We teach beginners' electronics classes and want a small wheeled robot that senses obstacles by ultrasound and turns away from them.
Students will wire it, program it, run it on the floor and strip it again.

1. Quantity: 10 a year. This should be a cheap product. The maker is a small prototype workshop with no budget for moulds or press tools, and each robot is assembled by hand.
2. Size, wires included: at most 120 mm wide, 100 mm long and 100 mm high. Mass with cells: at most 260 g.
3. It runs indoors on smooth, hard, level floors and must not mark them. It reaches at least 0.15 m/s on fresh cells and can turn on the spot.
4. It notices a wall at 30 cm, backs off and turns away.
5. It runs on ordinary AA cells (IEC LR6, up to 14.5 x 50.5 mm). One set lasts a two-hour class. Cells are changed without unplugging a wire.
6. Students can change the circuit by hand, without solder, using 0.64 mm square pins at 2.54 mm pitch.
7. It carries our usual controller pattern: 43 x 18 mm, two rows of 15 pins, rows 15.24 mm apart, USB Mini-B. The USB socket can be reached on the complete robot. The controller must not reset when the drive reverses, even on half-used cells.
8. One switch cuts all power. A short circuit or a jammed wheel must cut the current by itself. Power plugs cannot make contact the wrong way round.
9. It survives a 30 N backward push at the top of its face while the body is held, and a wheel held still at full drive.

## Design

**What the floor and the students ask of it**

Positions are x to the robot's left, y back from the front of the box and z up from the floor.

I take a mass of 225 g, so 2.2 N. Even with half of that on one wheel and a friction of 1, a 29 mm tyre slips at 1.1 N x 0.0145 m = 0.016 N m. Driving is easy. The hard cases are abuse: a held wheel, a 30 N push on the face, and wiring mistakes.

**Where the cells go decides the layout**

Four AA cells give 6 V, which suits small servos directly. They are also the largest and heaviest item.

| Choice | Option | Result |
|---|---|---|
| Body | Cell box and circuit deck end to end | 70 + 65.5 = 135.5 mm long; over 100 |
| | Cells two over two, deck on top | Box only about 33 mm wide; the two servos under it span 60 |
| | **Four cells flat, box as chassis, deck on its lid** | 86.5 mm high |
| Drive | One driven axle and steering | Cannot turn on the spot |
| | Two gearmotors and a 16-pin bridge chip | The chip takes 8 of the 9 rows that the controller leaves, so students have little room for changes |
| | **Two continuous-rotation servos** | Bridge and gears are inside each case |
| Third support | Fixed skid | Simplest, but drags across the floor and can scratch it |
| | **Swivelling caster** | Rolls; costs more small pieces |

The box is 63 x 70 x 18.5 mm with 1.5 mm walls. Four cells at 15 mm pitch need 45 + 14.5 = 59.5 mm of its 60 mm inner width. Its front end stays free of cells and takes the switch, fuse, caster nut and lid screw.

**Servos lying under the floor**

Each servo lies on its side with its shaft outward. Axle height 14.5, half a servo 6 and tape 1 put the box's underside at 21.5 mm.

- Speed: 130 rpm x π x 29 mm = 0.20 m/s at 6 V. The supply loses 0.35 A x 1.15 ohm = 0.4 V, which leaves about 0.18 m/s.
- Torque: 0.016 N m needed before slip, against 0.05 lasting and 0.147 peak.
- Held wheel: the 17 x 20 mm tape sees 147 N mm / (17 x 20² / 6) = 0.13 MPa at its edge. Hot glue helps it.
- Overhang: the wheel's middle is 10.8 mm outside the gear tower, so the wheel's load tips the servo's inner end down. A catch under the box holds that end. Two ribs line the servo up.

The servo's own plain bush carries the wheel. A separate axle bearing would spare it, at the price of a bracket and a coupling on each side.

**A caster in 21.5 mm of height**

With the mass centred on the box, 17.5 mm ahead of the axle, the caster takes at most 2.2 x 17.5 / 43.1 = 0.9 N. A 683 ball bearing, rated for about 100 N at rest, is ample and short.

The bearing's outer ring sits in a turned cap and its inner ring is clamped between two shims. The M3 screw is laid in the cap first and the bearing is pressed in over it by its outer ring, so no pressing force passes through the balls. A 2 mm hex key then reaches the screw through fork and cap. The 4.6 mm trail leaves 4.6 - 3.25 = 1.35 mm from swivel axis to roller, enough for the key's 1.15 mm half-width.

**Keeping the controller awake and the wires cool**

When both servos reverse they draw an estimated 2.6 A for a moment. Across 1.15 ohm that takes 3 V off the supply. A Schottky diode therefore feeds a separate 2200 µF reservoir. At 45 mA it loses 0.045 x 0.05 / 0.0022 = 1.0 V in 50 ms. A low-dropout regulator follows, and both boards work from 3 V.

The reservoir can burst if reversed, so it stands on a printed foot with a 7 mm post beside its 6 mm leads. The post enters one drilled hole in the deck; anywhere else it keeps the leads off the clips. Turned about that hole, both leads would meet the same rail, which does no harm. Under the sensor's socket 1.3 mm would be too little to lift out 6 mm leads, so the reservoir stands 3.8 mm to the side of it, unglued.

A short on the 6 V rail draws 6 / 1.15 = 5.2 A. The resettable fuse holds 0.65 A and trips by 1.3 A. The 3 A slide switch is in the same lead, and a short overloads it until the fuse trips. If its contacts don't survive a test of that, it needs a rating above 5.2 A. A short on the 5 V rail could stay below that trip, because the 0.5 A regulator limits the current, and the regulator would get hot enough to burn a finger. Its input therefore has a fuse of its own, which holds 0.2 A and trips by 0.4 A.

The two power plugs have shells with a tongue that fits a keyway in the deck's edge. Anywhere else the tongue has to land on something. The bare deck would put 0.65 mm or less under it at the sides and 0.12 mm at the rear, where the pins alone have 0.23 mm of play. A strip 2.2 mm wide is therefore glued round these three edges.

**Deck and eyes**

The deck is a stock solderless breadboard. Its full 30 rows would overhang the box by about 13 mm, so it is sawn to 24. The controller takes 15 of them, with USB to the rear.

The eyes stand 69 mm up. At 30 cm the floor lies 13° below their axis (69 / 300). The face plate is screwed and glued to the breadboard's end, and its lower edge is 0.5 mm above the box's seam, so it lifts off with the lid.

Under a 30 N push at z = 84.5:

- Plate, weakest just below the eye centres: 30 x 18.5 / (25 x 3.2² / 6) = 13 MPa, at most doubled at the holes' edges to 26 MPa, against about 40 MPa for ABS.
- Face screws, 4.5 mm below the breadboard's top edge: 30 x 35 / 4.5 = 233 N for the pair, if the glue does nothing.
- Lid: 30 x 54.5 / 65 = 25 N of lift at its front, on one screw and one snap tab.

**Ten a year, without moulds**

| Pieces | Material | Process | What it asks of the shape |
|---|---|---|---|
| Battery box, lid, plug shells, edge strip, reservoir foot | PA12 | Nylon powder printing | 0.15 to 0.3 mm play; slits wide enough to clear of powder |
| Caster fork | PA12 | Printed, then drilled | Pin hole printed small |
| Bridge and end contacts | Brass C260, nickel-plated | Laser-cut; end tag folded | Flat 0.5 mm plates |
| Plus pads; ring shims | Brass C360; pads nickel-plated | Turned | Parted from bar |
| Cell springs | Spring steel, nickel-plated | Coiled | Solderable ends |
| Wheel rims, caster cap | ABS | Turned | Round throughout |
| Tyres | TPU | Turned | Grooves cut from outside |
| Roller | Acetal | Turned | Plain bore |
| Face plate | ABS, 3.2 mm | Routed | Flat back |
| Controller and sensor boards | FR4 | Etched, parts placed | Pin holes at 2.54 mm |
| Tape pads; spacer pad | Foam; felt | Laser-cut | Flat |

Servos, horns, bearing, switch, fuses, breadboard, transducers, connectors and fasteners are bought.

**Leads, bench order and changing cells**

Battery leads leave the front wall through a slot filled with hot glue and loop round the face to the deck. Servo leads climb the back. No wire touches a wheel or the caster.

1. Fit switch, fuse, contacts and leads in the box.
2. Build the caster on the bench and screw it on.
3. Snap in and glue the servos, then fit the wheels.
4. Add cells, lid, breadboard and edge strip. Glue the reservoir to its foot so that its plus lead is the one nearer the face when the post is in its hole; the foot itself would take it either way round. Then add the plug-in parts.
5. Build the face with its sensor, glue and screw it on, and plug in the sensor's socket last.

To change cells, take out the lid screw, lift the lid's front, draw it off its rear hooks and tip it to the right. Every plug stays in.

**Check against the brief**

| Need | Verdict |
|---|---|
| 1. Ten a year, no moulds | Met by the processes above; whether it is cheap isn't shown until parts and hours are costed |
| 2. Size | Met: 107.6 wide, about 84 long with wires, 86.5 high |
| 2. Mass | Met by estimate: 225 g |
| 3. Speed, turning | Met by calculation: about 0.18 m/s; wheels turn against each other |
| 3. No marks on floors | To be tested |
| 4. Wall at 30 cm | To be tested |
| 5. Two hours | To be tested; 1.5 Ah / 0.52 A = 2.9 h of constant turning |
| 5. Largest cells | Met: 59.5 of 60 mm in width; in length 54.2 - 50.5 = 3.7 mm is left for a spring 1.8 mm long when solid |
| 5. Cell change | To be tested: the left servo's red core, about 80 mm long, must reach round the rear as the lid tips; if it pulls, it has to be longer |
| 6. Solderless circuit | Met: jumpers and plugs throughout. The regulator's input leg is too short to reach a breadboard row, so a header pin lengthens it; the reservoir lifts out with its foot |
| 7. Controller pattern, USB | Met: 43.2 x 18 mm, 2 x 15 pins, rows 6 x 2.54 = 15.24 mm apart; USB at the open rear |
| 7. No reset | To be tested; the regulator's own fuse takes up to 0.045 A x 4.4 ohm = 0.2 V, which leaves an estimated 3.5 - 0.2 = 3.3 V on half-used cells against 3 V needed, but only 2.8 V once they are down to 1.2 V each. The reservoir has to grow: 3300 µF would lose 0.7 V, not 1.0 V, and keep about 3.1 V |
| 8. Switch | Met for the cells; a plugged-in USB cable still powers the controller and the sensor |
| 8. Keyed plugs | **Missed** at the sensor's supply plug: turned round, it swaps 5 V and ground, so it needs a key and keyway that fit no other plug. Met at the two power plugs: out of its place, the tongue lands on the edge strip by 28.0 - 27.3 = 0.7 mm at the sides and 66.9 - 65.5 = 1.4 mm at the rear, against 0.23 mm of play in the pins |
| 8. Short circuit | Met on the 6 V rail: 5.2 A against a 1.3 A trip; met by calculation on the 5 V rail: the regulator passes at least its rated 0.5 A against its own fuse's 0.4 A trip. How hot it gets before that is to be tested |
| 8. Jammed wheel | **Missed**: one jammed wheel draws about 1.0 A and may not trip the fuse. Each servo needs its own electronic cut-out, slow enough to let starts and reversals pass; a resettable fuse that holds its 0.24 A of constant turning at 40 °C trips only by 0.24 x 1.3 / 0.53 = 0.59 A, and two jammed servos on half-used cells draw about (1.2 - 0.045) / 2 = 0.58 A each |
| 9. Push on the face | To be tested; the face screws and the lid's snap tab are the doubtful links. Should they give, the face needs a bracket on the deck and the lid a second front screw |
| 9. Held wheel | To be tested at the tape; **missed** for heat in the servo: it stalls at 0.147 N m against 0.05 lasting, and the fuse may not trip |

I accept these trade-offs:

- A smaller fuse would be likelier to catch one jammed wheel but could drop out in constant turning, so that is left to the servos' cut-outs. At 40 °C this one holds 0.53 A against an estimated 0.52 A, which is too close to call: constant turning has to be tested warm.
- The fork clears the floor by 0.8 mm, so carpet is out.

**Open points**

- The model that follows still lacks the servos' cut-outs. Their circuit, trip current and delay have to be worked out, and they hold up its release. The key on the sensor's supply plug is missing too.
- The 2.6 A peak briefly exceeds the breadboard's 2 A rating. Two pins per pole share it at the battery plug, but the rail strip does not. The servos' supply has to bypass that strip.
- The reservoir's post can't stop jumpers from feeding its two rows the wrong way round. It needs a diode across its leads that carries a reversed supply until the fuse trips. Until it has one, the teacher checks those rows before the switch goes on.
- Question to the buyer: must the switch cut USB power too?

design.py (build123d, millimetres) builds the pieces and their assembly, and ends with product, the parts list, where each made piece names the folder of its shop programs. Its other words: bodies: what moves as one, the first standing still; joins: how the copies of a body hold; joints: a tree, each at 0 in the pose drawn; holds_by: the pair that keeps a setting, or hand, or load; stops: copies that meet at the end of a range; rolls: how it runs on the floor; cables: drawn only; order: each copy with the way it comes from, and how far; show: about six seconds of the product at work; along: threaded on before the wire is fixed; yearly: how many are made in a year; spec: the ratings, loads, sizes and flows of such a product; drives: what moves each axis. Part 1 of 2:

FILE: design.py
"""A two-wheeled obstacle-avoiding robot built on a battery box. It faces -y; +x is its left."""
import math

from build123d import *


# Wheels: tyre, rim and the servo's disc horn
TYRE_D, TYRE_W, TYRE_SHOULDER = 29, 18, 1.5
TYRE_MOUTH, TYRE_LIP = 16, 2
TYRE_BORE = 23.6  # stretched 0.4 over the rim
GROOVES, GROOVE_PITCH, GROOVE_W, GROOVE_DEPTH = 8, 1.8, 0.8, 0.5
RIM_D, RIM_BORE, RIM_CHAMFER = 24, 17, 0.5
RIM_L = TYRE_W - TYRE_LIP
LOCK_FROM, LOCK_TO, LOCK_RISE = 4, 5.2, 0.4  # the rim swells inside the tyre, so that the tyre can't walk off
RIM_SEAT_D, RIM_SEAT_DEPTH = 19.95, 3  # centres the horn's disc; glue carries the torque
HORN_D, HORN_T, HORN_HUB_D, HORN_H, HORN_SOCKET, HORN_WEB = 20, 1.6, 7, 4.2, 2.6, 1
HORN_HOLES, HORN_HOLE_D, HORN_HOLE_R = 8, 1.2, 7
AXLE_Y, AXLE_Z = 52.5, TYRE_D / 2

# 9 g servo, measured from its base along its shaft
SERVO_L, SERVO_T, SERVO_H, SERVO_TOWER = 22.7, 12, 22.7, 4
SERVO_BASE_X = 7.3
TOWER_RIM, TOWER_SINK = 0.9, 0.3
SLEEVE_Z, SLEEVE_OUT = 3.3, 0.8  # where the lead leaves
LUG_SPAN, LUG_HOLES, LUG_Z, LUG_T = 32.3, 27.8, 15.9, 2.5
SERVO_SEAMS = (4.5, LUG_Z - 0.3)
SPLINE_D, SPLINE_ROOT, SPLINE_TEETH, SPLINE_END = 4.8, 4.4, 21, 29.9  # 21T micro servo spline
OUTPUT_GEAR_D, OUTPUT_GEAR_T = 9.6, 3
TAPE_T, TAPE_L, TAPE_W = 1, 20, 17
SERVO_Y = AXLE_Y - (SERVO_L - SERVO_T) / 2
SEAT_T, SEAT_H, SEAT_GAP = 1.5, 4, 0.15  # ribs under the box line each servo up before it meets its tape
CATCH_W, CATCH_BARB, CATCH_H = 12, 0.8, 2.2  # a catch under the servo's inner end takes the wheel's leverage off the tape
HORN_X = SERVO_BASE_X + SPLINE_END - HORN_SOCKET
WHEEL_X = HORN_X + HORN_H - RIM_SEAT_DEPTH

# Battery box and lid, measured from the middle of the box's lower front edge
BOX_W, BOX_L, BOX_H, SEAM = 63, 70, 18.5, 8.5
BOX_Z = AXLE_Z + SERVO_T / 2 + TAPE_T
WALL, BOX_CORNER, BOX_EDGE, LID_EDGE = 1.5, 3, 1.5, 2.5
PLAY = 0.3  # at printed faces
CEILING = BOX_H - WALL
CELL_D, CELL_L, CELL_PITCH, CELL_Z = 14.3, 50.3, 15, 9.1  # IEC LR6 (AA)
CELL_XS = [(k - 1.5) * CELL_PITCH for k in range(4)]
SADDLE_YS, RIB_T, SADDLE_TOP = (22, 52), 1.2, 6
SPRING_D, SPRING_WIRE, SPRING_FITTED, SPRING_FREE, SPRING_COILS = 4.5, 0.45, 3.9, 7.5, 4
CONTACT_T, CONTACT_H, BRIDGE_W, END_W = 0.5, 12, 26, 11
CONTACT_SLOT, CONTACT_LIP, CONTACT_CORNER = 0.7, 0.8, 1
PLUS_D, PLUS_FLAT, PLUS_T = 8, 5, 0.6  # a low cone leads the cell in, and reaches the shortest pip that it may have (1.0)
HOOK_W, HOOK_SLIT, HOOK_BARB, HOOK_H, HOOK_GAP = 2.2, 0.6, 0.5, 1.6, 0.15  # a finger of the cross wall snaps over each contact
HOOK_ASIDE = 3.7  # beside an end contact's tag
TAG_W, TAG_L, TAG_R, TAG_RISE, TAG_HOLE, TAG_EYE = 3, 4, 0.5, 0.6, 1, 2.7
BAY_FRONT = 9.4
BAY_REAR = BAY_FRONT + 2 * CONTACT_T + SPRING_FITTED + CELL_L + PLUS_T
NOSE_Y = 4.8  # middle of the empty front end, which takes caster, switch and lid screw
LATCH_X, LATCH_W, LATCH_T, LATCH_BARB, LATCH_GAP = 15.5, 6.6, 1.3, 0.65, 0.15
REAR_HOOK_W, REAR_HOOK_T = 13, 0.9  # the rear pair is wider, and tapers for room to roll out
LID_LIP_W, LID_LIP_T, LID_LIP_H = 15, 1.2, 1.5  # a lip inside each end wall keeps the lid from sliding off its barbs
LATCH_RAMP, LATCH_SLIT = 55, 0.6  # the front barb's back lets go under a firm pull; the slit is wide enough for the powder
WINDOW_PLAY, WINDOW_Z, WINDOW_H = 0.9, 3.8, 2.6
LATCHES = [(LATCH_X, 0, 0, LATCH_W), *[(x, BOX_L, 180, REAR_HOOK_W) for x in (LATCH_X, -LATCH_X)]]  # x, y, turn, width
LEAD_X, LEAD_Z, LEAD_SLOT = -21, 5.6, (6, 3.6, 0.8)
LEAD_D, WIRE_D, LEAD_PITCH, RELIEF_T = 1.5, 1.1, 1.6, 1
LID_SCREW_X, BOSS_D, SCREW_PILOT, SCREW_DEPTH, SCREW_CLEAR, SCREW_HEAD = -27, 4.6, 1.6, 8, 2.4, 4
SWITCH_X, SWITCH_L, SWITCH_W, SWITCH_H, SWITCH_KNOB, SWITCH_TRAVEL = 24.3, 10.2, 5.1, 7, 2.5, 2  # sub-miniature 3 A slide switch
SWITCH_PINS, SWITCH_PIN_L, SLIDER_L, SLIDER_W = 2.54, 3, 5.5, 3.6
FUSE_X, FUSE_Z, FUSE_W, FUSE_T, FUSE_LEADS, FUSE_LEAD_L = 9, 11.5, 9.7, 3, 5.1, 3  # radial resettable fuse

# Caster
CASTER_TURN, TRAIL = 35, 4.6
KEY_FLATS, KEY_HOLE = 2, 2.8  # a hex key passes behind the roller, through fork and cap, to the ISO 7380 M3 screw
BEARING_BORE, BEARING_D, BEARING_W, BEARING_LAND = 3, 7, 3, 4.3  # 683
SHIM_BORE, SHIM_T = 3.1, 0.8
NUT_FLATS, NUT_H = 5.5, 4  # ISO 10511 M3
WASHER_BORE, WASHER_D, WASHER_T = 3.2, 7, 0.5  # ISO 7089 M3; it spreads the shim's load on the plastic floor
CAP_D, CAP_L, CAP_CHAMFER = 10.5, 9.5, 0.5
CAP_SEAT_D, CAP_BORE, CAP_DEPTH, CAP_PILOT_D, CAP_PILOT_L = 6.95, 6.2, 7, 5, 1.5
CAP_LIP_D, CAP_LIP, CAP_LEAD = 6.86, 0.4, 0.25  # a lip closes over the bearing's outer ring
BEARING_TOP = BOX_Z - WASHER_T - SHIM_T
CAP_TOP = BEARING_TOP + CAP_LIP
FORK_TOP = CAP_TOP - CAP_L
FORK_W, FORK_GAP, FORK_NOSE, FORK_BACK, FORK_ROOF, FORK_FOOT = 8.4, 4.1, 2.8, 3.8, 3, 0.8
FORK_BROW, FORK_EDGE, FORK_BOSS_D, FORK_BOSS_L = 2, 0.8, 3.6, 0.6
ROLLER_D, ROLLER_W, ROLLER_CHAMFER = 6.5, 3.6, 0.4
PIN_D, PIN_L, PIN_CORE, PIN_SEAT, ROLLER_BORE = 2, 10.5, 1.91, 1.95, 2.1  # the fork's hole is printed small and drilled to size
COLLAR_D, COLLAR_H = 13, 6.5  # a lump of hot glue, drawn round

# Breadboard, a stock one sawn short, measured from the middle of its lower front edge
PITCH = 2.54
BREAD_W, BREAD_L, BREAD_H, BACKING_T = 54.3, 65.5, 8.5, 1
BREAD_Z = BOX_Z + BOX_H + BACKING_T
DECK = BREAD_Z + BREAD_H
ROW_YS = [5.2 + k * PITCH for k in range(24)]
COLUMN_XS = [(k + 1.5) * PITCH for k in range(5)]
RAIL_XS = (22.2, 22.2 + PITCH)
RAIL_YS = [y for k, y in enumerate(ROW_YS[2:]) if k % 6 < 5]  # in groups of five, clear of the face screws
HOLE_W, HOLE_MOUTH, CHANNEL_W, CHANNEL_DEPTH = 1.1, 1.5, 2.6, 3
RAIL_SEAM_X, RAIL_SEAM = 17.6, 0.3
POCKET_W, POCKET_H = 1.9, 6.2
CLIP_T, CLIP_R, CLIP_BASE, CLIP_LEG, CLIP_TIP = 0.25, 0.3, 0.4, 4.6, 0.6  # each finger presses a 0.64 pin with 1.2 N
CLIP_LEAN, CLIP_FLARE, CLIP_SLIT, CLIP_ROOT = 5, 30, 0.5, 0.8
PIN_W, PIN_DOWN, PIN_UP, HEADER_H = 0.64, 6, 3, 2.5  # 2.54 mm pin strip
BEAD_H, BEAD_CORNER, WIRE_BORE = 5.5, 1.2, 1.6  # hot glue on the plugs, drawn smooth
DROP_ROWS = [(0, 2.5, 5), (2, 3.2, 5.4), (5, 2.8, 4.6), (8, 2, 3.2)]  # the glue on the sensor's supply plug: height, thickness, width
RAIL_X = sum(RAIL_XS) / 2
POWER_PLUG_YS = [(RAIL_YS[k] + RAIL_YS[k + 1]) / 2 for k in (0, -4)]  # battery and servo plug, in the right rail pair
KEYWAY_W, KEYWAY_DEPTH = 3.4, 0.8  # filed in the right edge, one beside each of these plugs
SHELL_WALL, SHELL_GAP, TONGUE_T, TONGUE_L = 1, 0.15, 1.5, 5
EDGE_T, EDGE_H, EDGE_FRONT = 2.2, 3, 1  # a strip round the sides and rear, on which a misplaced tongue lands

# Face plate and range sensor
PLATE_W, PLATE_H, PLATE_T, PLATE_CORNER, PLATE_EDGE = 56, 56, 3.2, 6, 1
PLATE_Z = 58.5
EYE_SPAN, EYE_Z = 26, 69
EYE_HOLE = 16.6  # leaves the soldered cans room; the O-rings cover the gap
FACE_SCREW_SPAN, FACE_SCREW_Z, FACE_SINK_D = 45, 45, 5
FACE_SCREW_IN = (FACE_SINK_D - SCREW_HEAD) / 2
CAN_D, CAN_L, CAN_MOUTH, CAN_WALL, CAN_LEGS = 16, 12, 12.6, 0.5, 10
MESH_PITCH, MESH_T, CONE_Z = 1.1, 0.2, 5
RING_BORE, RING_CORD, RING_SQUEEZE = 15, 2.5, 0.3  # stretched over the cans and pushed against the plate
PAD_W, PAD_H, PAD_T = 8, 11, 3
PCB_T, PCB_CORNER, PCB_HOLE = 1.6, 1, 1
SENSOR_W, SENSOR_H, SENSOR_HEADER_Y = 45, 20, 6.8
KK_W, KK_BASE, KK_WALL, KK_WALL_H, KK_TAIL, KK_POST, KK_HOLE = 5.8, 3.2, 1, 11.7, 3.2, 7.5, 1.2  # KK 254 polarised header
SOCKET_L, SOCKET_T, SOCKET_RIB, SOCKET_GRIP = 12.7, 4.8, 1.2, 0.58

# Controller and regulator
CONTROLLER_W, CONTROLLER_L, CONTROLLER_PINS, CONTROLLER_ROWS = 18, 43.2, 15, 6 * PITCH  # Nano pattern
CONTROLLER_X, CONTROLLER_Y = PITCH / 2, ROW_YS[16]
USB_Y, USB_PEGS = 17, 4.4  # USB Mini-B socket
REG_W, REG_T, REG_BODY, REG_H, REG_TAB, REG_BACK, REG_STAND = 10, 4.5, 9, 15, 1.3, 2.6, 4  # TO-220
LEG_W, LEG_T, LEG_SHOULDER = 1.3, 0.5, 2.5
LEG_OUT = RAIL_XS[0] - PITCH - COLUMN_XS[4]  # brings the input leg over a free row
INPUT_FUSE_W, INPUT_FUSE_T, INPUT_FUSE_STAND = 7.4, 3.1, 2  # radial resettable fuse, across two rows
REG_Y = RAIL_YS[0]
TANTALUM_L, TANTALUM_W = 3.2, 1.6  # case A, across the regulator's ground and output legs
DIODE_D, DIODE_L, DIODE_LEAD, DIODE_Z = 2.7, 4.6, 0.7, 2  # DO-41
DIODE_SPAN = RAIL_XS[0] - COLUMN_XS[4]
RESERVOIR_D, RESERVOIR_H, RESERVOIR_LEAD = 10, 20, 0.6  # radial electrolytic capacitor
RESERVOIR_X, RESERVOIR_Y = COLUMN_XS[4], ROW_YS[5]  # beside the sensor's socket, so that it lifts out
FOOT_T, POST_D, POST_L, POST_OUT = 2, 2, 7, 5.53  # the post is longer than the leads; even in the channel it holds them off the clips

UP = (Align.CENTER, Align.CENTER, Align.MIN)
DOWN = (Align.CENTER, Align.CENTER, Align.MAX)


def turned(outline):
    """A solid of revolution about z from (radius, z) corners."""
    with BuildPart() as part:
        with BuildSketch(Plane.XZ):
            Polygon(*outline, align=None)
        revolve(axis=Axis.Z)
    return part.part


def ring(outer, inner, length, start=0):
    return turned([(inner / 2, start), (outer / 2, start), (outer / 2, start + length), (inner / 2, start + length)])


# ---------------------------------------------------------------- battery box

def box_shell(inset):
    """The closed box's outside, or with inset = WALL its room."""
    with BuildPart() as part:
        with BuildSketch(Plane.XY.offset(inset)):
            with Locations((0, BOX_L / 2)):
                RectangleRounded(BOX_W - 2 * inset, BOX_L - 2 * inset, BOX_CORNER - inset)
        extrude(amount=BOX_H - 2 * inset)
        fillet(part.edges().group_by(Axis.Z)[-1], LID_EDGE - inset)
        if inset < BOX_EDGE:
            fillet(part.edges().group_by(Axis.Z)[0], BOX_EDGE - inset)
    return part.part


# Each contact: x, y of its back face, turn, width. The cells lie in series from the right front to the left front.
BRIDGES = [(-CELL_PITCH, BAY_REAR, 180, BRIDGE_W), (0, BAY_FRONT, 0, BRIDGE_W), (CELL_PITCH, BAY_REAR, 180, BRIDGE_W)]
ENDS = [(CELL_XS[0], BAY_FRONT, 0, END_W), (CELL_XS[3], BAY_FRONT, 0, END_W)]
CONTACT_FOOT, CONTACT_TOP = CELL_Z - CONTACT_H / 2, CELL_Z + CONTACT_H / 2


def contact_hook():
    """The head of a finger in a cross wall whose face is y = 0; the contact presses it back on its way down."""
    catch, top = CONTACT_TOP + HOOK_GAP, CONTACT_TOP + HOOK_H
    with BuildPart() as hook:
        with BuildSketch(Plane.YZ):
            Polygon((-RIB_T, CONTACT_TOP), (0, CONTACT_TOP), (0, catch), (HOOK_BARB, catch), (HOOK_BARB, catch + 0.2), (0, top), (-RIB_T, top), align=None)
        extrude(amount=HOOK_W / 2, both=True)
    return hook.part


def servo_seats():
    """Under the floor: a rib before and behind each servo, which ends at its lugs, and the catch at its base."""
    face, under = SERVO_BASE_X - SEAT_GAP, -TAPE_T - SERVO_T
    tip = SERVO_BASE_X + CATCH_BARB
    with BuildPart() as seats:
        with Locations((face, SERVO_Y, 0)), GridLocations(0, SERVO_L + 2 * SEAT_GAP + SEAT_T, 1, 2):
            Box(LUG_Z, SEAT_T, SEAT_H, align=(Align.MIN, Align.CENTER, Align.MAX))
        chamfer(seats.edges().group_by(Axis.Z)[0], 0.5)
        with BuildSketch(Plane.XZ.offset(-SERVO_Y)):
            Polygon((face, 0), (face - SEAT_T, 0), (face - SEAT_T, under - CATCH_H), (face, under - CATCH_H), (tip, under - 0.4), (tip, under), (face, under), align=None)
        extrude(amount=CATCH_W / 2, both=True)
        mirror(about=Plane.YZ)
    return seats.part


def make_battery_box():
    hook, seats = contact_hook(), servo_seats()
    hook_places = [Location((x, y, 0), turn) for x, y, turn, _ in BRIDGES] + [Pos(x - math.copysign(HOOK_ASIDE, x), y, 0) for x, y, *_ in ENDS]
    with BuildPart() as box:
        add(box_shell(0))
        add(box_shell(WALL), mode=Mode.SUBTRACT)
        split(bisect_by=Plane.XY.offset(SEAM), keep=Keep.BOTTOM)
        # Two cross walls carry the contacts and locate the lid
        thick = RIB_T + CONTACT_SLOT + CONTACT_LIP
        for y in (BAY_FRONT - RIB_T + thick, BAY_REAR + RIB_T):
            with BuildSketch(Plane.XZ.offset(-y)) as wall:
                with Locations((0, WALL)):
                    Rectangle(BOX_W - 2 * WALL - 2 * PLAY, CONTACT_TOP - WALL, align=(Align.CENTER, Align.MIN))
                chamfer(wall.vertices().group_by(Axis.Y)[-1], 0.8)
                with Locations((0, WALL)):
                    Rectangle(BOX_W - 2 * WALL, SEAM - WALL, align=(Align.CENTER, Align.MIN))
            extrude(amount=thick)
        for x, y, turn, width in BRIDGES + ENDS:
            with Locations(Location((x, y, CONTACT_FOOT), turn)):
                Box(width + 2 * PLAY, CONTACT_SLOT, BOX_H, align=(Align.CENTER, Align.MIN, Align.MIN), mode=Mode.SUBTRACT)
                Box(width - 3, thick, BOX_H, align=(Align.CENTER, Align.MIN, Align.MIN), mode=Mode.SUBTRACT)
        with Locations(*hook_places):
            with Locations((0, 0, CONTACT_FOOT)), GridLocations(HOOK_W + HOOK_SLIT, 0, 2, 1):
                Box(HOOK_SLIT, RIB_T, BOX_H, align=(Align.CENTER, Align.MAX, Align.MIN), mode=Mode.SUBTRACT)
            add(hook)
        add(seats)
        # Saddles under the cells
        for y in SADDLE_YS:
            with BuildSketch(Plane.XZ.offset(-y)):
                with Locations((0, WALL)):
                    Rectangle(BOX_W - 2 * WALL, SADDLE_TOP - WALL, align=(Align.CENTER, Align.MIN))
                with Locations(*[(x, CELL_Z + PLAY) for x in CELL_XS]):
                    Circle(CELL_D / 2 + PLAY, mode=Mode.SUBTRACT)
            extrude(amount=RIB_T / 2, both=True)
        # Nest for the switch and trap for the caster's nut
        with BuildSketch(Plane.XY.offset(WALL)):
            for x0, x1 in ((SWITCH_X - SWITCH_L / 2 - 1, BOX_W / 2 - WALL), (-4.5, 4.5)):
                with Locations((x0, WALL)):
                    Rectangle(x1 - x0, BAY_FRONT - RIB_T - WALL, align=Align.MIN)
            with Locations((SWITCH_X, NOSE_Y)):
                Rectangle(SWITCH_L + PLAY, SWITCH_W + PLAY, mode=Mode.SUBTRACT)
            with Locations((0, NOSE_Y)):
                RegularPolygon(NUT_FLATS / 2 + PLAY / 2, 6, major_radius=False, mode=Mode.SUBTRACT)
        extrude(amount=2)
        with BuildSketch():
            with Locations((SWITCH_X, NOSE_Y)):
                Rectangle(SWITCH_KNOB + SWITCH_TRAVEL + 1, SWITCH_KNOB + 1)
            with Locations((0, NOSE_Y)):
                Circle(BEARING_BORE / 2 + PLAY / 2)
        extrude(amount=WALL, mode=Mode.SUBTRACT)
        with Locations(Location((LID_SCREW_X, NOSE_Y, 0), (180, 0, 0))):
            CounterSinkHole(SCREW_CLEAR / 2, SCREW_HEAD / 2, WALL, 90)
        # Windows for the lid's tabs, and the way out for the leads
        for x, y, _, width in LATCHES:
            with Locations((x, y, WINDOW_Z)):
                Box(width + WINDOW_PLAY, 2 * WALL, WINDOW_H, align=UP, mode=Mode.SUBTRACT)
        with BuildSketch(Plane.XZ):
            with Locations((LEAD_X, LEAD_Z)):
                RectangleRounded(*LEAD_SLOT)
        extrude(amount=-WALL, mode=Mode.SUBTRACT)
    return box.part


def lid_tab(width, square):
    """A snap tab behind an end wall whose outside is y = 0. The rear ones are square hooks, which roll out as the lid's front is lifted."""
    face, tip, end = WALL + (PLAY if square else LATCH_GAP), WALL - LATCH_BARB, WINDOW_Z + 0.1
    heel = face + (REAR_HOOK_T if square else LATCH_T)
    catch = WINDOW_Z + WINDOW_H - (PLAY if square else 0)
    crest = catch if square else catch - (face - tip) / math.tan(math.radians(LATCH_RAMP))
    with BuildPart() as tab:
        with BuildSketch(Plane.YZ):
            Polygon((face, catch), (tip, crest), (tip, crest - 0.3), (face, end), (heel - 0.3, end), (heel, crest),
                    (face + LATCH_T, CEILING + 0.5), (face, CEILING + 0.5), align=None)
        extrude(amount=width / 2, both=True)
    return tab.part


def lid_lip():
    """It reaches down behind an end wall whose outside is y = 0, with a lead-in."""
    face, end = WALL + LATCH_GAP, SEAM - LID_LIP_H
    back = face + LID_LIP_T
    with BuildPart() as lip:
        with BuildSketch(Plane.YZ):
            Polygon((WALL, SEAM), (face, SEAM), (face, end + 0.5), (face + 0.5, end), (back, end), (back, SEAM + 2), (WALL, SEAM + 4), align=None)
        extrude(amount=LID_LIP_W / 2, both=True)
    return lip.part


def make_box_lid():
    lip = lid_lip()
    tabs = [Location((x, y, 0), turn) * lid_tab(width, square=y > 0) for x, y, turn, width in LATCHES]
    with BuildPart() as lid:
        add(box_shell(0))
        add(box_shell(WALL), mode=Mode.SUBTRACT)
        split(bisect_by=Plane.XY.offset(SEAM), keep=Keep.TOP)
        chamfer(lid.faces().sort_by(Axis.Z)[0].outer_wire().edges(), 0.3)
        for x, y, turn, width in LATCHES:
            with Locations(Location((x, y, 0), turn)), Locations((0, WALL + LATCH_GAP - LATCH_SLIT, SEAM)):
                Box(width + 2 * LATCH_SLIT, LATCH_SLIT + LATCH_T, CEILING - 0.5 - SEAM, align=(Align.CENTER, Align.MIN, Align.MIN), mode=Mode.SUBTRACT)
        add(tabs)
        with Locations((0, 0, 0), Location((0, BOX_L, 0), 180)):
            add(lip)
        # The screw's boss stands on the floor of the box, with a web to the front wall and one to the side wall
        with Locations((LID_SCREW_X, NOSE_Y, SEAM + PLAY)):
            Box(RIB_T, NOSE_Y - WALL / 2, CEILING - SEAM, align=(Align.CENTER, Align.MAX, Align.MIN))
            Box(BOX_W / 2 + LID_SCREW_X - WALL / 2, RIB_T, CEILING - SEAM, align=(Align.MAX, Align.CENTER, Align.MIN))
        with Locations((LID_SCREW_X, NOSE_Y, WALL)):
            Cylinder(BOSS_D / 2, CEILING - WALL + 0.5, align=UP)
            Cylinder(SCREW_PILOT / 2, SCREW_DEPTH, align=UP, mode=Mode.SUBTRACT)
    return lid.part


def contact_outline(width):
    """Corners of a contact plate about its middle; they are cut off to lead it into its slot."""
    w, h, c = width / 2, CONTACT_H / 2, CONTACT_CORNER
    side = [(w - c, -h), (w, c - h), (w, h - c), (w - c, h)]
    return side + [(-x, y) for x, y in reversed(side)]


def make_plus_pad():
    """The cell's pip bears on z = 0; the cone runs out on the contact plate, with no step."""
    return turned([(0, 0), (PLUS_FLAT / 2, 0), (PLUS_D / 2, PLUS_T), (0, PLUS_T)])


def make_bridge_contact():
    with BuildPart() as part:
        with BuildSketch():
            Polygon(*contact_outline(BRIDGE_W), align=None)
        extrude(amount=CONTACT_T)
    return part.part


def make_end_contact():
    bend = CONTACT_H / 2 + TAG_RISE
    with BuildPart() as part:
        with BuildSketch():
            Polygon(*contact_outline(END_W), align=None)
        extrude(amount=CONTACT_T)
        # The solder tag folds over the cross wall
        with BuildSketch(Plane.YZ):
            with BuildLine():
                rise = Line((CONTACT_H / 2, CONTACT_T / 2), (bend, CONTACT_T / 2))
                arc = JernArc(rise @ 1, rise % 1, TAG_R + CONTACT_T / 2, -90)
                PolarLine(arc @ 1, TAG_L, -90)
            trace(line_width=CONTACT_T)
        extrude(amount=TAG_W / 2, both=True)
        with Locations(Location((0, bend, -TAG_R - TAG_EYE), (90, 0, 0))):
            Cylinder(TAG_HOLE / 2, 4, mode=Mode.SUBTRACT)
    return part.part


def make_cell_spring():
    return ring(SPRING_D, SPRING_D - 2 * SPRING_WIRE, SPRING_FITTED)


def make_cell():
    r, shoulder = CELL_D / 2, CELL_L - 1.2
    return turned([(0, 0), (r - 0.4, 0), (r, 0.5), (r, shoulder - 0.5), (r - 0.4, shoulder), (2.55, shoulder), (2.55, CELL_L), (0, CELL_L)])


def make_fuse():
    """Its back is y = 0; the leads point to +x."""
    with BuildPart() as part:
        with BuildSketch(Plane.XZ):
            RectangleRounded(FUSE_W, FUSE_W, 1.5)
        extrude(amount=FUSE_T)
        with BuildSketch(Plane.YZ), Locations((-FUSE_T / 2, 0)), GridLocations(0, FUSE_LEADS, 1, 2):
            Circle(0.25)
        extrude(amount=FUSE_W / 2 + FUSE_LEAD_L)
    return part.part


def make_lead_glue():
    """Hot glue that fills the leads' slot and spreads behind the wall: their grommet and their grip."""
    width, height, corner = LEAD_SLOT
    with BuildPart() as plug:
        with BuildSketch(Plane.XZ):
            RectangleRounded(width, height, corner)
        extrude(amount=-WALL)
        with BuildSketch(Plane.XZ.offset(-WALL)):
            RectangleRounded(width, height + 2, corner)
        extrude(amount=-RELIEF_T)
        with BuildSketch(Plane((-1, 0, 0), (0, 0, 1), (1, 1, 0))):
            SlotCenterToCenter(LEAD_PITCH, LEAD_D)
        extrude(amount=width, both=True, mode=Mode.SUBTRACT)
    return plug.part


def make_switch_body():
    with BuildPart() as part:
        Box(SWITCH_L, SWITCH_W, SWITCH_H, align=UP)
        with Locations((0, 0, 0.4)):
            Box(SLIDER_L + SWITCH_TRAVEL, SLIDER_W + 0.1, 1.7, align=UP, mode=Mode.SUBTRACT)
        Box(SWITCH_KNOB + SWITCH_TRAVEL + 0.2, SWITCH_KNOB + 0.2, 1, align=UP, mode=Mode.SUBTRACT)
        with Locations((0, 0, SWITCH_H)), GridLocations(SWITCH_PINS, 0, 3, 1):
            Box(0.5, 1, SWITCH_PIN_L, align=UP)
    return part.part


def make_switch_slider():
    with BuildPart() as part:
        with Locations((0, 0, 0.45)):
            Box(SLIDER_L, SLIDER_W, 1.6, align=UP)
            Box(SWITCH_KNOB, SWITCH_KNOB, 4, align=DOWN)
    return part.part


# ---------------------------------------------------------------- drives

def spline_outline(grow=0.0):
    step = 180 / SPLINE_TEETH
    return [tuple(Vector((SPLINE_ROOT if k % 2 else SPLINE_D) / 2 + grow, 0).rotate(Axis.Z, k * step))[:2] for k in range(2 * SPLINE_TEETH)]


def make_servo_case():
    """The fixed part of the bought servo: it holds the motor, four spur stages of about 250:1 and the bridge board."""
    middle = (SERVO_L - SERVO_T) / 2
    with BuildPart() as case:
        with BuildSketch():
            with Locations((middle, 0)):
                RectangleRounded(SERVO_L, SERVO_T, 0.8)
        extrude(amount=SERVO_H)
        chamfer(case.edges().group_by(Axis.Z)[0], 0.2)
        # Gear tower, with a raised rim round its top and a collar round the shaft
        with BuildSketch(Plane.XY.offset(SERVO_H)):
            Circle(SERVO_T / 2 - 0.1)
            with Locations((SERVO_T / 2, 0)):
                Circle(2.7)
        extrude(amount=SERVO_TOWER)
        with BuildSketch(Plane.XY.offset(SERVO_H + SERVO_TOWER)):
            Circle(SERVO_T / 2 - 0.1 - TOWER_RIM)
            with Locations((SERVO_T / 2, 0)):
                Circle(2.7 - TOWER_RIM)
            Circle(SPLINE_D / 2 + TOWER_RIM, mode=Mode.SUBTRACT)
        extrude(amount=-TOWER_SINK, mode=Mode.SUBTRACT)
        # Slotted lugs
        with BuildSketch(Plane.XY.offset(LUG_Z)):
            with Locations((middle, 0)):
                RectangleRounded(LUG_SPAN, SERVO_T, 0.8)
                with GridLocations(LUG_HOLES, 0, 2, 1):
                    Circle(1, mode=Mode.SUBTRACT)
                with GridLocations(LUG_SPAN, 0, 2, 1):
                    Rectangle(LUG_SPAN - LUG_HOLES, 1.1, mode=Mode.SUBTRACT)
        extrude(amount=LUG_T)
        # Seams of the three shells
        for z in SERVO_SEAMS:
            with BuildSketch(Plane.XY.offset(z)):
                with Locations((middle, 0)):
                    Rectangle(SERVO_L + 1, SERVO_T + 1)
                    RectangleRounded(SERVO_L - 0.4, SERVO_T - 0.4, 0.6, mode=Mode.SUBTRACT)
            extrude(amount=0.2, mode=Mode.SUBTRACT)
        # Four case screws, and the lead's sleeve
        with Locations((middle, 0, 0)), GridLocations(SERVO_L - 3.6, SERVO_T - 3.6, 2, 2):
            Cylinder(1.15, 1.2, align=UP, mode=Mode.SUBTRACT)
            with Locations((0, 0, 0.4)):
                Cylinder(0.95, 0.8, align=UP)
                Box(1.2, 0.3, 0.4, align=UP, mode=Mode.SUBTRACT)
                Box(0.3, 1.2, 0.4, align=UP, mode=Mode.SUBTRACT)
        with Locations((-SERVO_T / 2, 0, SLEEVE_Z)):
            Box(2 * SLEEVE_OUT, 4.4, 1.8)
        # Room of the output gear, and its bush
        with Locations((0, 0, SERVO_H - 0.55)):
            Cylinder(OUTPUT_GEAR_D / 2 + 0.3, OUTPUT_GEAR_T + 0.1, align=UP, mode=Mode.SUBTRACT)
            Cylinder(SPLINE_D / 2 + 0.03, 2 * SERVO_TOWER, align=UP, mode=Mode.SUBTRACT)
    return case.part


def make_servo_output():
    foot, neck = SERVO_H - 0.5, SERVO_H + SERVO_TOWER + 0.3
    with BuildPart() as part:
        with Locations((0, 0, foot)):
            Cylinder(OUTPUT_GEAR_D / 2, OUTPUT_GEAR_T, align=UP)
            Cylinder(SPLINE_D / 2, neck - foot, align=UP)
        with BuildSketch(Plane.XY.offset(neck)):
            Polygon(*spline_outline(-0.01), align=None)
        extrude(amount=SPLINE_END - neck)
        with Locations((0, 0, SPLINE_END)):
            Hole(SCREW_PILOT / 2, 5.5)
    return part.part


def make_disc_horn():
    with BuildPart() as horn:
        Cylinder(HORN_HUB_D / 2, HORN_H, align=UP)
        with Locations((0, 0, HORN_H)):
            Cylinder(HORN_D / 2, HORN_T, align=DOWN)
            CounterBoreHole(1.1, 2.3, HORN_H - HORN_SOCKET - HORN_WEB)
            with PolarLocations(HORN_HOLE_R, HORN_HOLES):
                Hole(HORN_HOLE_D / 2)
        with BuildSketch():
            Polygon(*spline_outline(), align=None)
        extrude(amount=HORN_SOCKET, mode=Mode.SUBTRACT)
    return horn.part


def make_wheel_rim():
    c, r, bore, seat = RIM_CHAMFER, RIM_D / 2, RIM_BORE / 2, RIM_SEAT_D / 2
    swell = r + LOCK_RISE
    return turned([(seat + c, 0), (r - c, 0), (r, c), (r, LOCK_FROM), (swell, LOCK_TO), (swell, RIM_L - c), (swell - c, RIM_L),
                   (bore, RIM_L), (bore, RIM_SEAT_DEPTH), (seat, RIM_SEAT_DEPTH), (seat, c)])


def make_wheel_glue():
    """Hot glue behind the horn; it runs into the horn's holes and keys it to the rim."""
    back = RIM_SEAT_DEPTH - HORN_T
    with BuildPart() as glue:
        add(ring(RIM_SEAT_D, 2 * HORN_HOLE_R - 3, back - RIM_CHAMFER, RIM_CHAMFER))
        with Locations((0, 0, back)), PolarLocations(HORN_HOLE_R, HORN_HOLES):
            Cylinder(HORN_HOLE_D / 2, HORN_T, align=UP)
    return glue.part


GROOVE_ZS = [TYRE_W / 2 + (k - (GROOVES - 1) / 2) * GROOVE_PITCH for k in range(GROOVES)]


def make_tyre():
    r, bore, mouth, c = TYRE_D / 2, TYRE_BORE / 2, TYRE_MOUTH / 2, RIM_CHAMFER
    with BuildPart() as tyre:
        with BuildSketch(Plane.XZ) as section:
            Polygon((bore + c, 0), (r, 0), (r, TYRE_W), (mouth, TYRE_W), (mouth, RIM_L), (bore + LOCK_RISE, RIM_L),
                    (bore + LOCK_RISE, LOCK_TO), (bore, LOCK_FROM), (bore, c), align=None)
            fillet(section.vertices().group_by(Axis.X)[-1], TYRE_SHOULDER)
            with Locations(*[(r, z) for z in GROOVE_ZS]):
                Rectangle(2 * GROOVE_DEPTH, GROOVE_W, mode=Mode.SUBTRACT)
        revolve(axis=Axis.Z)
    return tyre.part


def make_tape_pad():
    with BuildPart() as pad:
        with BuildSketch():
            RectangleRounded(TAPE_W, TAPE_L, 1)
        extrude(amount=TAPE_T)
    return pad.part


def make_servo_glue():
    """A bead of hot glue in the gap between the servo's gear cover and the box, beside the tape."""
    with BuildPart() as bead:
        with BuildSketch():
            SlotOverall(SERVO_L - 1, 3.4, rotation=90)
        extrude(amount=TAPE_T)
    return bead.part


# ---------------------------------------------------------------- caster

def make_ring_shim():
    return ring(BEARING_LAND, SHIM_BORE, SHIM_T)


def make_caster_washer():
    return ring(WASHER_D, WASHER_BORE, WASHER_T)


def make_bearing_inner():
    return ring(BEARING_LAND, BEARING_BORE, BEARING_W)


def make_bearing_outer():
    return ring(BEARING_D, BEARING_LAND + 0.3, BEARING_W)


def make_caster_cap():
    r, seat, bore, pilot, key, c = CAP_D / 2, CAP_SEAT_D / 2, CAP_BORE / 2, CAP_PILOT_D / 2, KEY_HOLE / 2, CAP_CHAMFER
    lip, shoulder = CAP_LIP_D / 2, CAP_L - CAP_LIP - BEARING_W
    return turned([(key, -CAP_PILOT_L), (pilot, -CAP_PILOT_L), (pilot, 0), (r, 0), (r, CAP_L - c), (r - c, CAP_L), (lip + CAP_LEAD, CAP_L), (lip, CAP_L - CAP_LEAD),
                   (seat, CAP_L - CAP_LIP), (seat, shoulder), (bore, shoulder), (bore, CAP_L - CAP_DEPTH), (key, CAP_L - CAP_DEPTH)])


def make_caster_fork():
    """About the swivel axis, with the floor at z = 0."""
    axle, nose = (-TRAIL, ROLLER_D / 2), -TRAIL - FORK_NOSE
    with BuildPart() as fork:
        with BuildSketch(Plane.YZ) as cheek:
            Polygon((nose, FORK_FOOT), (0, FORK_FOOT), (FORK_BACK, ROLLER_D), (FORK_BACK, FORK_TOP), (nose + FORK_BROW, FORK_TOP), (nose, ROLLER_D), align=None)
            fillet(cheek.vertices().filter_by_position(Axis.Y, 0, ROLLER_D), 2)
        extrude(amount=FORK_W / 2, both=True)
        sides = fork.edges().group_by(Axis.X)
        fillet((sides[0] + sides[-1]).filter_by_position(Axis.Z, 0, FORK_TOP - 0.1), FORK_EDGE)
        # Bosses round the axle
        with Locations(Location((0, *axle), (0, 90, 0))):
            Cylinder(FORK_BOSS_D / 2, FORK_W + 2 * FORK_BOSS_L)
            Cylinder(PIN_CORE / 2, PIN_L, mode=Mode.SUBTRACT)
        with BuildSketch(Plane.XZ):
            RectangleRounded(FORK_GAP, 2 * (FORK_TOP - FORK_ROOF), 0.6)
        extrude(amount=FORK_W, both=True, mode=Mode.SUBTRACT)
        with Locations((0, 0, FORK_TOP)):
            CounterBoreHole(KEY_HOLE / 2 + PLAY / 2, CAP_PILOT_D / 2 + PLAY / 2, CAP_PILOT_L + PLAY)
    return fork.part


def make_roller():
    r, w, c = ROLLER_D / 2, ROLLER_W / 2, ROLLER_CHAMFER
    return turned([(ROLLER_BORE / 2, -w), (r - c, -w), (r, c - w), (r, w - c), (r - c, w), (ROLLER_BORE / 2, w)])


def make_glue_collar():
    """The hot glue that runs down the cap on to the fork."""
    with BuildPart() as collar:
        with BuildSketch(Plane.XZ):
            with BuildLine():
                Polyline((CAP_D / 2 + 0.2, COLLAR_H), (CAP_D / 2, COLLAR_H), (CAP_D / 2, 0), (COLLAR_D / 2 - 0.3, 0))
                Spline((COLLAR_D / 2 - 0.3, 0), (COLLAR_D / 2, 1), (COLLAR_D / 2 - 0.4, 4), (CAP_D / 2 + 0.2, COLLAR_H))
            make_face()
        revolve(axis=Axis.Z)
    return collar.part


# ---------------------------------------------------------------- breadboard

CLIP_SEATS = [(side * COLUMN_XS[2], y) for side in (-1, 1) for y in ROW_YS]
RAIL_SEATS = [(side * x, (RAIL_YS[0] + RAIL_YS[-1]) / 2) for side in (-1, 1) for x in RAIL_XS]
CLIP_FINGERS, RAIL_FINGERS = len(COLUMN_XS), len(ROW_YS) - 2


def make_breadboard():
    holes = [(side * x, y) for side in (-1, 1) for xs, ys in ((COLUMN_XS, ROW_YS), (RAIL_XS, RAIL_YS)) for x in xs for y in ys]
    with BuildPart() as funnel:
        with BuildSketch(Plane.XY.offset(POCKET_H)):
            Rectangle(HOLE_W, HOLE_W)
        with BuildSketch(Plane.XY.offset(BREAD_H)):
            Rectangle(HOLE_MOUTH, HOLE_MOUTH)
        loft(ruled=True)
    with BuildPart() as board:
        Box(BREAD_W, BREAD_L, BREAD_H, align=(Align.CENTER, Align.MIN, Align.MIN))
        fillet(board.edges().filter_by(Axis.Y).group_by(Axis.Z)[-1], 0.6)
        with Locations((0, BREAD_L / 2, BREAD_H)):
            Box(CHANNEL_W, BREAD_L, CHANNEL_DEPTH, align=DOWN, mode=Mode.SUBTRACT)
        # Seams between the rail strips' mouldings and the middle one
        with BuildSketch(Plane.YZ.offset(RAIL_SEAM_X)):
            with Locations((BREAD_L / 2, 0)):
                Rectangle(BREAD_L, BREAD_H, align=(Align.CENTER, Align.MIN))
                Rectangle(BREAD_L - 2 * RAIL_SEAM, BREAD_H - RAIL_SEAM, align=(Align.CENTER, Align.MIN), mode=Mode.SUBTRACT)
        seam = extrude(amount=RAIL_SEAM, mode=Mode.SUBTRACT)
        mirror(seam, Plane.YZ, mode=Mode.SUBTRACT)
        with Locations(*[(-BREAD_W / 2, y, 0) for y in POWER_PLUG_YS]):
            Box(2 * KEYWAY_DEPTH, KEYWAY_W, BREAD_H, align=UP, mode=Mode.SUBTRACT)
        with Locations((RESERVOIR_X + POST_OUT, RESERVOIR_Y, 0)):
            Cylinder((POST_D + PLAY) / 2, BREAD_H, align=UP, mode=Mode.SUBTRACT)
        # Pockets for the clips and rail strips, open below
        with BuildSketch():
            with Locations(*CLIP_SEATS):
                Rectangle(CLIP_FINGERS * PITCH - CLIP_SLIT + 2 * PLAY, POCKET_W)
            with Locations(*RAIL_SEATS):
                Rectangle(POCKET_W, RAIL_FINGERS * PITCH - CLIP_SLIT + 2 * PLAY)
        extrude(amount=POCKET_H, mode=Mode.SUBTRACT)
        with Locations(*holes):
            add(funnel.part, mode=Mode.SUBTRACT)
        with BuildSketch(Plane.XZ):
            with Locations((0, FACE_SCREW_Z - BREAD_Z)), GridLocations(FACE_SCREW_SPAN, 0, 2, 1):
                Circle(SCREW_PILOT / 2)
        extrude(amount=-SCREW_DEPTH, mode=Mode.SUBTRACT)
    return board.part


def spring_strip(fingers):
    """A U along x whose pairs of fingers lean together and flare at their tips."""
    r = CLIP_R + CLIP_T / 2
    with BuildPart() as strip:
        with BuildSketch(Plane.YZ):
            with BuildLine():
                base = Line((0, CLIP_T / 2), (CLIP_BASE / 2, CLIP_T / 2))
                heel = JernArc(base @ 1, base % 1, r, 90 + CLIP_LEAN)
                leg = PolarLine(heel @ 1, CLIP_LEG, 90 + CLIP_LEAN)
                waist = JernArc(leg @ 1, leg % 1, r, -CLIP_FLARE)
                PolarLine(waist @ 1, CLIP_TIP, 90 + CLIP_LEAN - CLIP_FLARE)
            trace(line_width=CLIP_T)
            mirror(about=Plane.YZ)
        extrude(amount=(fingers * PITCH - CLIP_SLIT) / 2, both=True)
        with Locations((0, 0, CLIP_ROOT)), GridLocations(PITCH, 0, fingers - 1, 1):
            Box(CLIP_SLIT, PITCH, BREAD_H, align=UP, mode=Mode.SUBTRACT)
    return strip.part


def make_row_clip():
    return spring_strip(CLIP_FINGERS)


def make_rail_strip():
    return spring_strip(RAIL_FINGERS)


def make_edge_strip():
    """It lies flush with the deck round its sides and rear, and leaves room for the tongues in the two keyways."""
    inside = BREAD_W / 2 + SHELL_GAP
    with BuildPart() as strip:
        with BuildSketch(Plane.XY.offset(BREAD_H)):
            with Locations((0, EDGE_FRONT)):
                Rectangle(2 * (inside + EDGE_T), BREAD_L + EDGE_T - EDGE_FRONT, align=(Align.CENTER, Align.MIN))
                Rectangle(2 * inside, BREAD_L - EDGE_FRONT, align=(Align.CENTER, Align.MIN), mode=Mode.SUBTRACT)
            with Locations(*[(-BREAD_W / 2, y) for y in POWER_PLUG_YS]):
                Rectangle(2 * (TONGUE_T - KEYWAY_DEPTH + SHELL_GAP + PLAY), KEYWAY_W, mode=Mode.SUBTRACT)
        extrude(amount=-EDGE_H)
    return strip.part


def make_backing():
    with BuildPart() as sheet:
        with BuildSketch():
            RectangleRounded(BREAD_W - 1, BREAD_L - 1, 1)
        extrude(amount=BACKING_T)
    return sheet.part


def make_header_pin():
    """Its long end points down; the insulator stands on z = 0."""
    with BuildPart() as pin:
        with Locations((0, 0, -PIN_DOWN)):
            Box(PIN_W, PIN_W, PIN_DOWN + HEADER_H + PIN_UP, align=UP)
        chamfer(pin.edges().group_by(Axis.Z)[0], 0.2)
    return pin.part


def pin_strip(across, along):
    """The insulator of a pin header."""
    with BuildPart() as strip:
        with BuildSketch() as block:
            Rectangle(across * PITCH - 0.1, along * PITCH - 0.1)
            chamfer(block.vertices(), 0.4)
            with GridLocations(PITCH, PITCH, across, along):
                Rectangle(PIN_W, PIN_W, mode=Mode.SUBTRACT)
        extrude(amount=HEADER_H)
    return strip.part


def glue_bead(across, along):
    """Hot glue over a plug's solder joints."""
    with BuildPart() as bead:
        with BuildSketch():
            RectangleRounded(across * PITCH, along * PITCH, BEAD_CORNER)
        extrude(amount=BEAD_H)
        if across == 1:
            fillet(bead.edges().group_by(Axis.Z)[-1], 0.35)
        with Locations((0, 0, PIN_UP - 1)), GridLocations(PITCH, PITCH, across, along):
            Cylinder(WIRE_BORE / 2, BEAD_H, align=UP, mode=Mode.SUBTRACT)
            Box(PIN_W, PIN_W, PIN_UP, align=DOWN, mode=Mode.SUBTRACT)
        if across == 2:  # the core that joins the two pins of a pole
            with Locations((0, 0, PIN_UP)), GridLocations(PITCH, 0, across, 1):
                Box(WIRE_D, PITCH, WIRE_D, mode=Mode.SUBTRACT)
    return bead.part


def make_power_plug():
    return pin_strip(2, 2)


def make_pair_plug():
    return pin_strip(1, 2)


def make_signal_plug():
    return pin_strip(1, 1)


def make_power_bead():
    return glue_bead(2, 2)


def make_plug_shell():
    """The grip and key of a power plug. Its tongue enters a keyway only when the plug stands in its place, the right way round;
    otherwise it lands on the deck or its edge strip and holds the pins clear of the clips."""
    outside, height = 2 * (PITCH + SHELL_GAP + SHELL_WALL), HEADER_H + BEAD_H
    face = RAIL_X - BREAD_W / 2 + KEYWAY_DEPTH - SHELL_GAP
    with BuildPart() as shell:
        with BuildSketch():
            RectangleRounded(outside, outside, SHELL_WALL)
        extrude(amount=height)
        with Locations((face, 0, -TONGUE_L)):
            Box(TONGUE_T, KEYWAY_W - PLAY, TONGUE_L + height, align=(Align.MAX, Align.CENTER, Align.MIN))
        chamfer(shell.edges().group_by(Axis.Z)[0].filter_by(Axis.X), 0.5)
        # The pin strip stops on the corners of the room for the glue
        Box(outside - 2 * SHELL_WALL, outside - 2 * SHELL_WALL, HEADER_H, align=UP, mode=Mode.SUBTRACT)
        with BuildSketch():
            RectangleRounded(2 * PITCH, 2 * PITCH, BEAD_CORNER)
        extrude(amount=height, mode=Mode.SUBTRACT)
    return shell.part


def make_supply_bead():
    """A drop of hot glue that draws the two cores together."""
    with BuildPart() as drop:
        for z, thick, wide in DROP_ROWS:
            with BuildSketch(Plane.XY.offset(z)):
                Ellipse(wide / 2, thick / 2, rotation=90)
        loft()
        for z, wide in ((PIN_UP - 1, PITCH + WIRE_BORE), (DROP_ROWS[-1][0], 2 * WIRE_D + 0.3)):
            with BuildSketch(Plane.XY.offset(z)):
                SlotOverall(wide, WIRE_D + 0.2, rotation=90)
        loft(mode=Mode.SUBTRACT)
        with GridLocations(0, PITCH, 1, 2):
            Box(PIN_W, PIN_W, PIN_UP, align=UP, mode=Mode.SUBTRACT)
    return drop.part


def make_echo_bead():
    return glue_bead(1, 2)


def make_signal_bead():
    return glue_bead(1, 1)


def make_controller_strip():
    return pin_strip(1, CONTROLLER_PINS)


def make_controller_board():
    with BuildPart() as board:
        with BuildSketch():
            RectangleRounded(CONTROLLER_W, CONTROLLER_L, PCB_CORNER)
            with GridLocations(CONTROLLER_ROWS, PITCH, 2, CONTROLLER_PINS):
                Circle(PCB_HOLE / 2, mode=Mode.SUBTRACT)
            with Locations((0, USB_Y)), GridLocations(USB_PEGS, 0, 2, 1):
                Circle(PCB_HOLE / 2, mode=Mode.SUBTRACT)
        extrude(amount=PCB_T)
    return board.part


def make_regulator():
    """The moulded body, above its middle leg."""
    with BuildPart() as part:
        with Locations((0, REG_BACK, 0)):
            Box(REG_W, REG_T, REG_BODY, align=(Align.CENTER, Align.MAX, Align.MIN))
        chamfer(part.edges().filter_by(Axis.Z).group_by(Axis.Y)[0], 0.4)
    return part.part


def regulator_leg(outline):
    with BuildPart() as leg:
        with BuildSketch(Plane.XZ):
            Polygon(*outline, align=None)
        extrude(amount=LEG_T / 2, both=True)
    return leg.part


def make_regulator_leg():
    side = [(LEG_W / 2, 0), (LEG_W / 2, -LEG_SHOULDER), (PIN_W / 2, -LEG_SHOULDER - 0.4), (PIN_W / 2, -REG_STAND - PIN_DOWN)]
    return regulator_leg(side + [(-x, z) for x, z in reversed(side)])


def make_regulator_input():
    """The input leg, bent out to -x and down into a free row; the header pin that lengthens it is drawn as one with it."""
    w, top, low = LEG_W / 2, PIN_W - LEG_SHOULDER, -REG_STAND - PIN_DOWN
    outer, inner = -LEG_OUT - PIN_W / 2, -LEG_OUT + PIN_W / 2
    return regulator_leg([(w, 0), (-w, 0), (-w, top), (outer, top), (outer, low), (inner, low), (inner, -LEG_SHOULDER), (0, -LEG_SHOULDER), (w, top)])


def make_regulator_tab():
    with BuildPart() as tab:
        with BuildSketch(Plane.XZ) as outline:
            Rectangle(REG_W, REG_H - REG_BODY, align=(Align.CENTER, Align.MIN))
            chamfer(outline.vertices().group_by(Axis.Y)[-1], 0.5)
            with Locations((0, REG_H - REG_BODY - 2.8)):
                Circle(1.8, mode=Mode.SUBTRACT)
        extrude(amount=REG_TAB)
    return tab.part


def make_output_capacitor():
    with BuildPart() as chip:
        Box(TANTALUM_L, TANTALUM_W, TANTALUM_W, align=(Align.CENTER, Align.MIN, Align.CENTER))
    return chip.part


def make_diode():
    """It lies along x over the deck, z = 0, with its leads bent down; the cathode is at +x."""
    half = DIODE_SPAN / 2
    with BuildPart() as diode:
        with BuildLine(Plane.XZ) as lead:
            FilletPolyline((-half, -PIN_DOWN), (-half, DIODE_Z), (half, DIODE_Z), (half, -PIN_DOWN), radius=1)
        with BuildSketch(Plane.XY.offset(-PIN_DOWN)), Locations((-half, 0)):
            Circle(DIODE_LEAD / 2)
        sweep(path=lead.line)
        with Locations(Location((0, 0, DIODE_Z), (0, 90, 0))):
            Cylinder(DIODE_D / 2, DIODE_L)
    return diode.part


def make_input_fuse():
    """It stands over the deck, z = 0, with a lead in each of two rows."""
    with BuildPart() as part:
        with BuildSketch(Plane.YZ), Locations((0, INPUT_FUSE_STAND + INPUT_FUSE_W / 2)):
            RectangleRounded(INPUT_FUSE_W, INPUT_FUSE_W, 1.5)
        extrude(amount=INPUT_FUSE_T / 2, both=True)
        with Locations((0, 0, -PIN_DOWN)), GridLocations(0, 2 * PITCH, 1, 2):
            Cylinder(0.25, PIN_DOWN + INPUT_FUSE_STAND + 1.5, align=UP)
    return part.part


def make_reservoir_foot():
    """It stands on the deck, z = 0; its post enters a hole there only when the reservoir is in its place, the right way round."""
    with BuildPart() as foot:
        with BuildSketch():
            Circle(RESERVOIR_D / 2)
            with Locations((-POST_OUT, 0)):
                Circle(POST_D / 2 + 0.6)
            with GridLocations(0, 2 * PITCH, 1, 2):
                Circle(RESERVOIR_LEAD / 2 + PLAY, mode=Mode.SUBTRACT)
        extrude(amount=FOOT_T)
        with Locations((-POST_OUT, 0, 0)):
            Cylinder(POST_D / 2, POST_L, align=DOWN)
    return foot.part


def make_reservoir():
    """It stands on its foot, z = 0; the plus lead is at +y."""
    with BuildPart() as can:
        Cylinder(RESERVOIR_D / 2, RESERVOIR_H, align=UP)
        fillet(can.edges().filter_by(GeomType.CIRCLE), 0.6)
        # The crimp that holds its bung
        with Locations((0, 0, 2.5)):
            Torus(RESERVOIR_D / 2 + 0.4, 0.8, mode=Mode.SUBTRACT)
        with GridLocations(0, 2 * PITCH, 1, 2):
            Cylinder(RESERVOIR_LEAD / 2, FOOT_T + PIN_DOWN, align=DOWN)
    return can.part


# ---------------------------------------------------------------- face

EYES = [(side * EYE_SPAN / 2, EYE_Z - PLATE_Z) for side in (-1, 1)]
FACE_SCREWS = [(side * FACE_SCREW_SPAN / 2, FACE_SCREW_Z - PLATE_Z) for side in (-1, 1)]


def make_face_plate():
    with BuildPart() as plate:
        with BuildSketch():
            RectangleRounded(PLATE_W, PLATE_H, PLATE_CORNER)
        extrude(amount=PLATE_T)
        fillet(plate.edges().group_by(Axis.Z)[-1], PLATE_EDGE)
        with Locations(*[(x, y, PLATE_T) for x, y in EYES]):
            Hole(EYE_HOLE / 2)
        with Locations(*[(x, y, PLATE_T) for x, y in FACE_SCREWS]):
            CounterSinkHole(SCREW_CLEAR / 2, FACE_SINK_D / 2, counter_sink_angle=90)
    return plate.part


def make_spacer_pad():
    with BuildPart() as pad:
        with BuildSketch():
            RectangleRounded(PAD_W, PAD_H, 1)
        extrude(amount=PAD_T)
    return pad.part


def make_sensor_board():
    with BuildPart() as board:
        with BuildSketch():
            RectangleRounded(SENSOR_W, SENSOR_H, PCB_CORNER)
            with GridLocations(EYE_SPAN, CAN_LEGS, 2, 2):
                Circle(PCB_HOLE / 2, mode=Mode.SUBTRACT)
            with Locations((0, SENSOR_HEADER_Y)), GridLocations(PITCH, 0, 4, 1):
                Circle(KK_HOLE / 2, mode=Mode.SUBTRACT)
        extrude(amount=PCB_T)
    return board.part


def make_sensor_header():
    """Its back wall, at +y, lets the socket on one way only."""
    with BuildPart() as header:
        with BuildSketch():
            Rectangle(4 * PITCH, KK_W)
            with GridLocations(PITCH, 0, 4, 1):
                Rectangle(PIN_W, PIN_W, mode=Mode.SUBTRACT)
        extrude(amount=KK_BASE)
        with Locations((0, KK_W / 2, 0)):
            Box(3 * PITCH, KK_WALL, KK_WALL_H, align=(Align.CENTER, Align.MAX, Align.MIN))
        chamfer(header.edges().group_by(Axis.Z)[-1], 0.3)
    return header.part


def make_sensor_pin():
    with BuildPart() as pin:
        with Locations((0, 0, -KK_TAIL)):
            Box(PIN_W, PIN_W, KK_TAIL + KK_BASE + KK_POST, align=UP)
        chamfer(pin.edges().group_by(Axis.Z)[-1], 0.2)
    return pin.part

def make_sensor_socket():
    """Its two ribs pass either side of the header's wall."""
    back = KK_W / 2 - KK_WALL - 0.1
    with BuildPart() as housing:
        with BuildSketch(), Locations((0, back)):
            Rectangle(3 * PITCH + PLAY + 2 * SOCKET_RIB, SOCKET_T, align=(Align.CENTER, Align.MAX))
            with GridLocations(3 * PITCH + PLAY + SOCKET_RIB, 0, 2, 1):
                Rectangle(SOCKET_RIB, 2 * KK_WALL)
        extrude(amount=SOCKET_L)
        with GridLocations(PITCH, 0, 4, 1):
            Box(SOCKET_GRIP, PIN_W, KK_POST, align=UP, mode=Mode.SUBTRACT)
            with Locations((0, 0, SOCKET_L)):
                Box(WIRE_BORE, WIRE_BORE, SOCKET_L - KK_POST + 0.5, align=DOWN, mode=Mode.SUBTRACT)
    return housing.part


def make_transducer_can():
    r, inner = CAN_D / 2, CAN_D / 2 - CAN_WALL
    with BuildPart() as can:
        with BuildSketch(Plane.XZ) as section:
            Polygon((inner, 0), (r, 0), (r, CAN_L), (CAN_MOUTH / 2, CAN_L), (CAN_MOUTH / 2, CAN_L - CAN_WALL), (inner, CAN_L - CAN_WALL), align=None)
            fillet(section.vertices().group_by(Axis.X)[-1].sort_by(Axis.Y)[-1], 0.7)
        revolve(axis=Axis.Z)
    return can.part


def make_transducer_base():
    """Plastic base with its liner, the pedestal of the piezo disc, and two legs."""
    inner, top = CAN_D / 2 - CAN_WALL, CAN_L - CAN_WALL - MESH_T
    with BuildPart() as base:
        add(turned([(0, 0), (inner, 0), (inner, top), (CAN_MOUTH / 2, top), (CAN_MOUTH / 2, 2.5), (3, 2.5), (3, CONE_Z), (0, CONE_Z)]))
        with GridLocations(0, CAN_LEGS, 1, 2):
            Cylinder(0.4, PCB_T + 1.2, align=DOWN)
    return base.part


def make_transducer_cone():
    return turned([(0, 0), (4.5, 0), (4.5, 0.5), (1, 0.5), (3.5, 1.8), (3.5, 2), (0.8, 0.9), (0, 0.9)])


def make_transducer_mesh():
    with BuildPart() as mesh:
        with BuildSketch():
            Circle(CAN_D / 2 - CAN_WALL)
            with Locations(*[p for p in GridLocations(MESH_PITCH, MESH_PITCH, 12, 12) if p.position.length < CAN_MOUTH / 2]):
                Rectangle(MESH_PITCH - MESH_T, MESH_PITCH - MESH_T, mode=Mode.SUBTRACT)
        extrude(amount=MESH_T)
    return mesh.part


def make_o_ring():
    with BuildPart() as part:
        Torus((RING_BORE + RING_CORD) / 2, RING_CORD / 2)
    return part.part


# ---------------------------------------------------------------- screws, nut and pin

def screw(d, length, head, tip):
    """head: (radius, z) corners from the shank up to the top. A cross recess is sunk in the top."""
    top = head[-1][1]
    with BuildPart() as part:
        add(turned([(0, -length), (d / 2 - tip[0], -length), (d / 2, tip[1] - length), *head, (0, top)]))
        for turn in (0, 90):
            with BuildSketch(Plane.XZ.rotated((0, 0, turn))):
                Polygon((-0.55 * d, top), (-0.15 * d, top - 0.5 * d), (0.15 * d, top - 0.5 * d), (0.55 * d, top), align=None)
            extrude(amount=0.12 * d, both=True, mode=Mode.SUBTRACT)
    return part.part
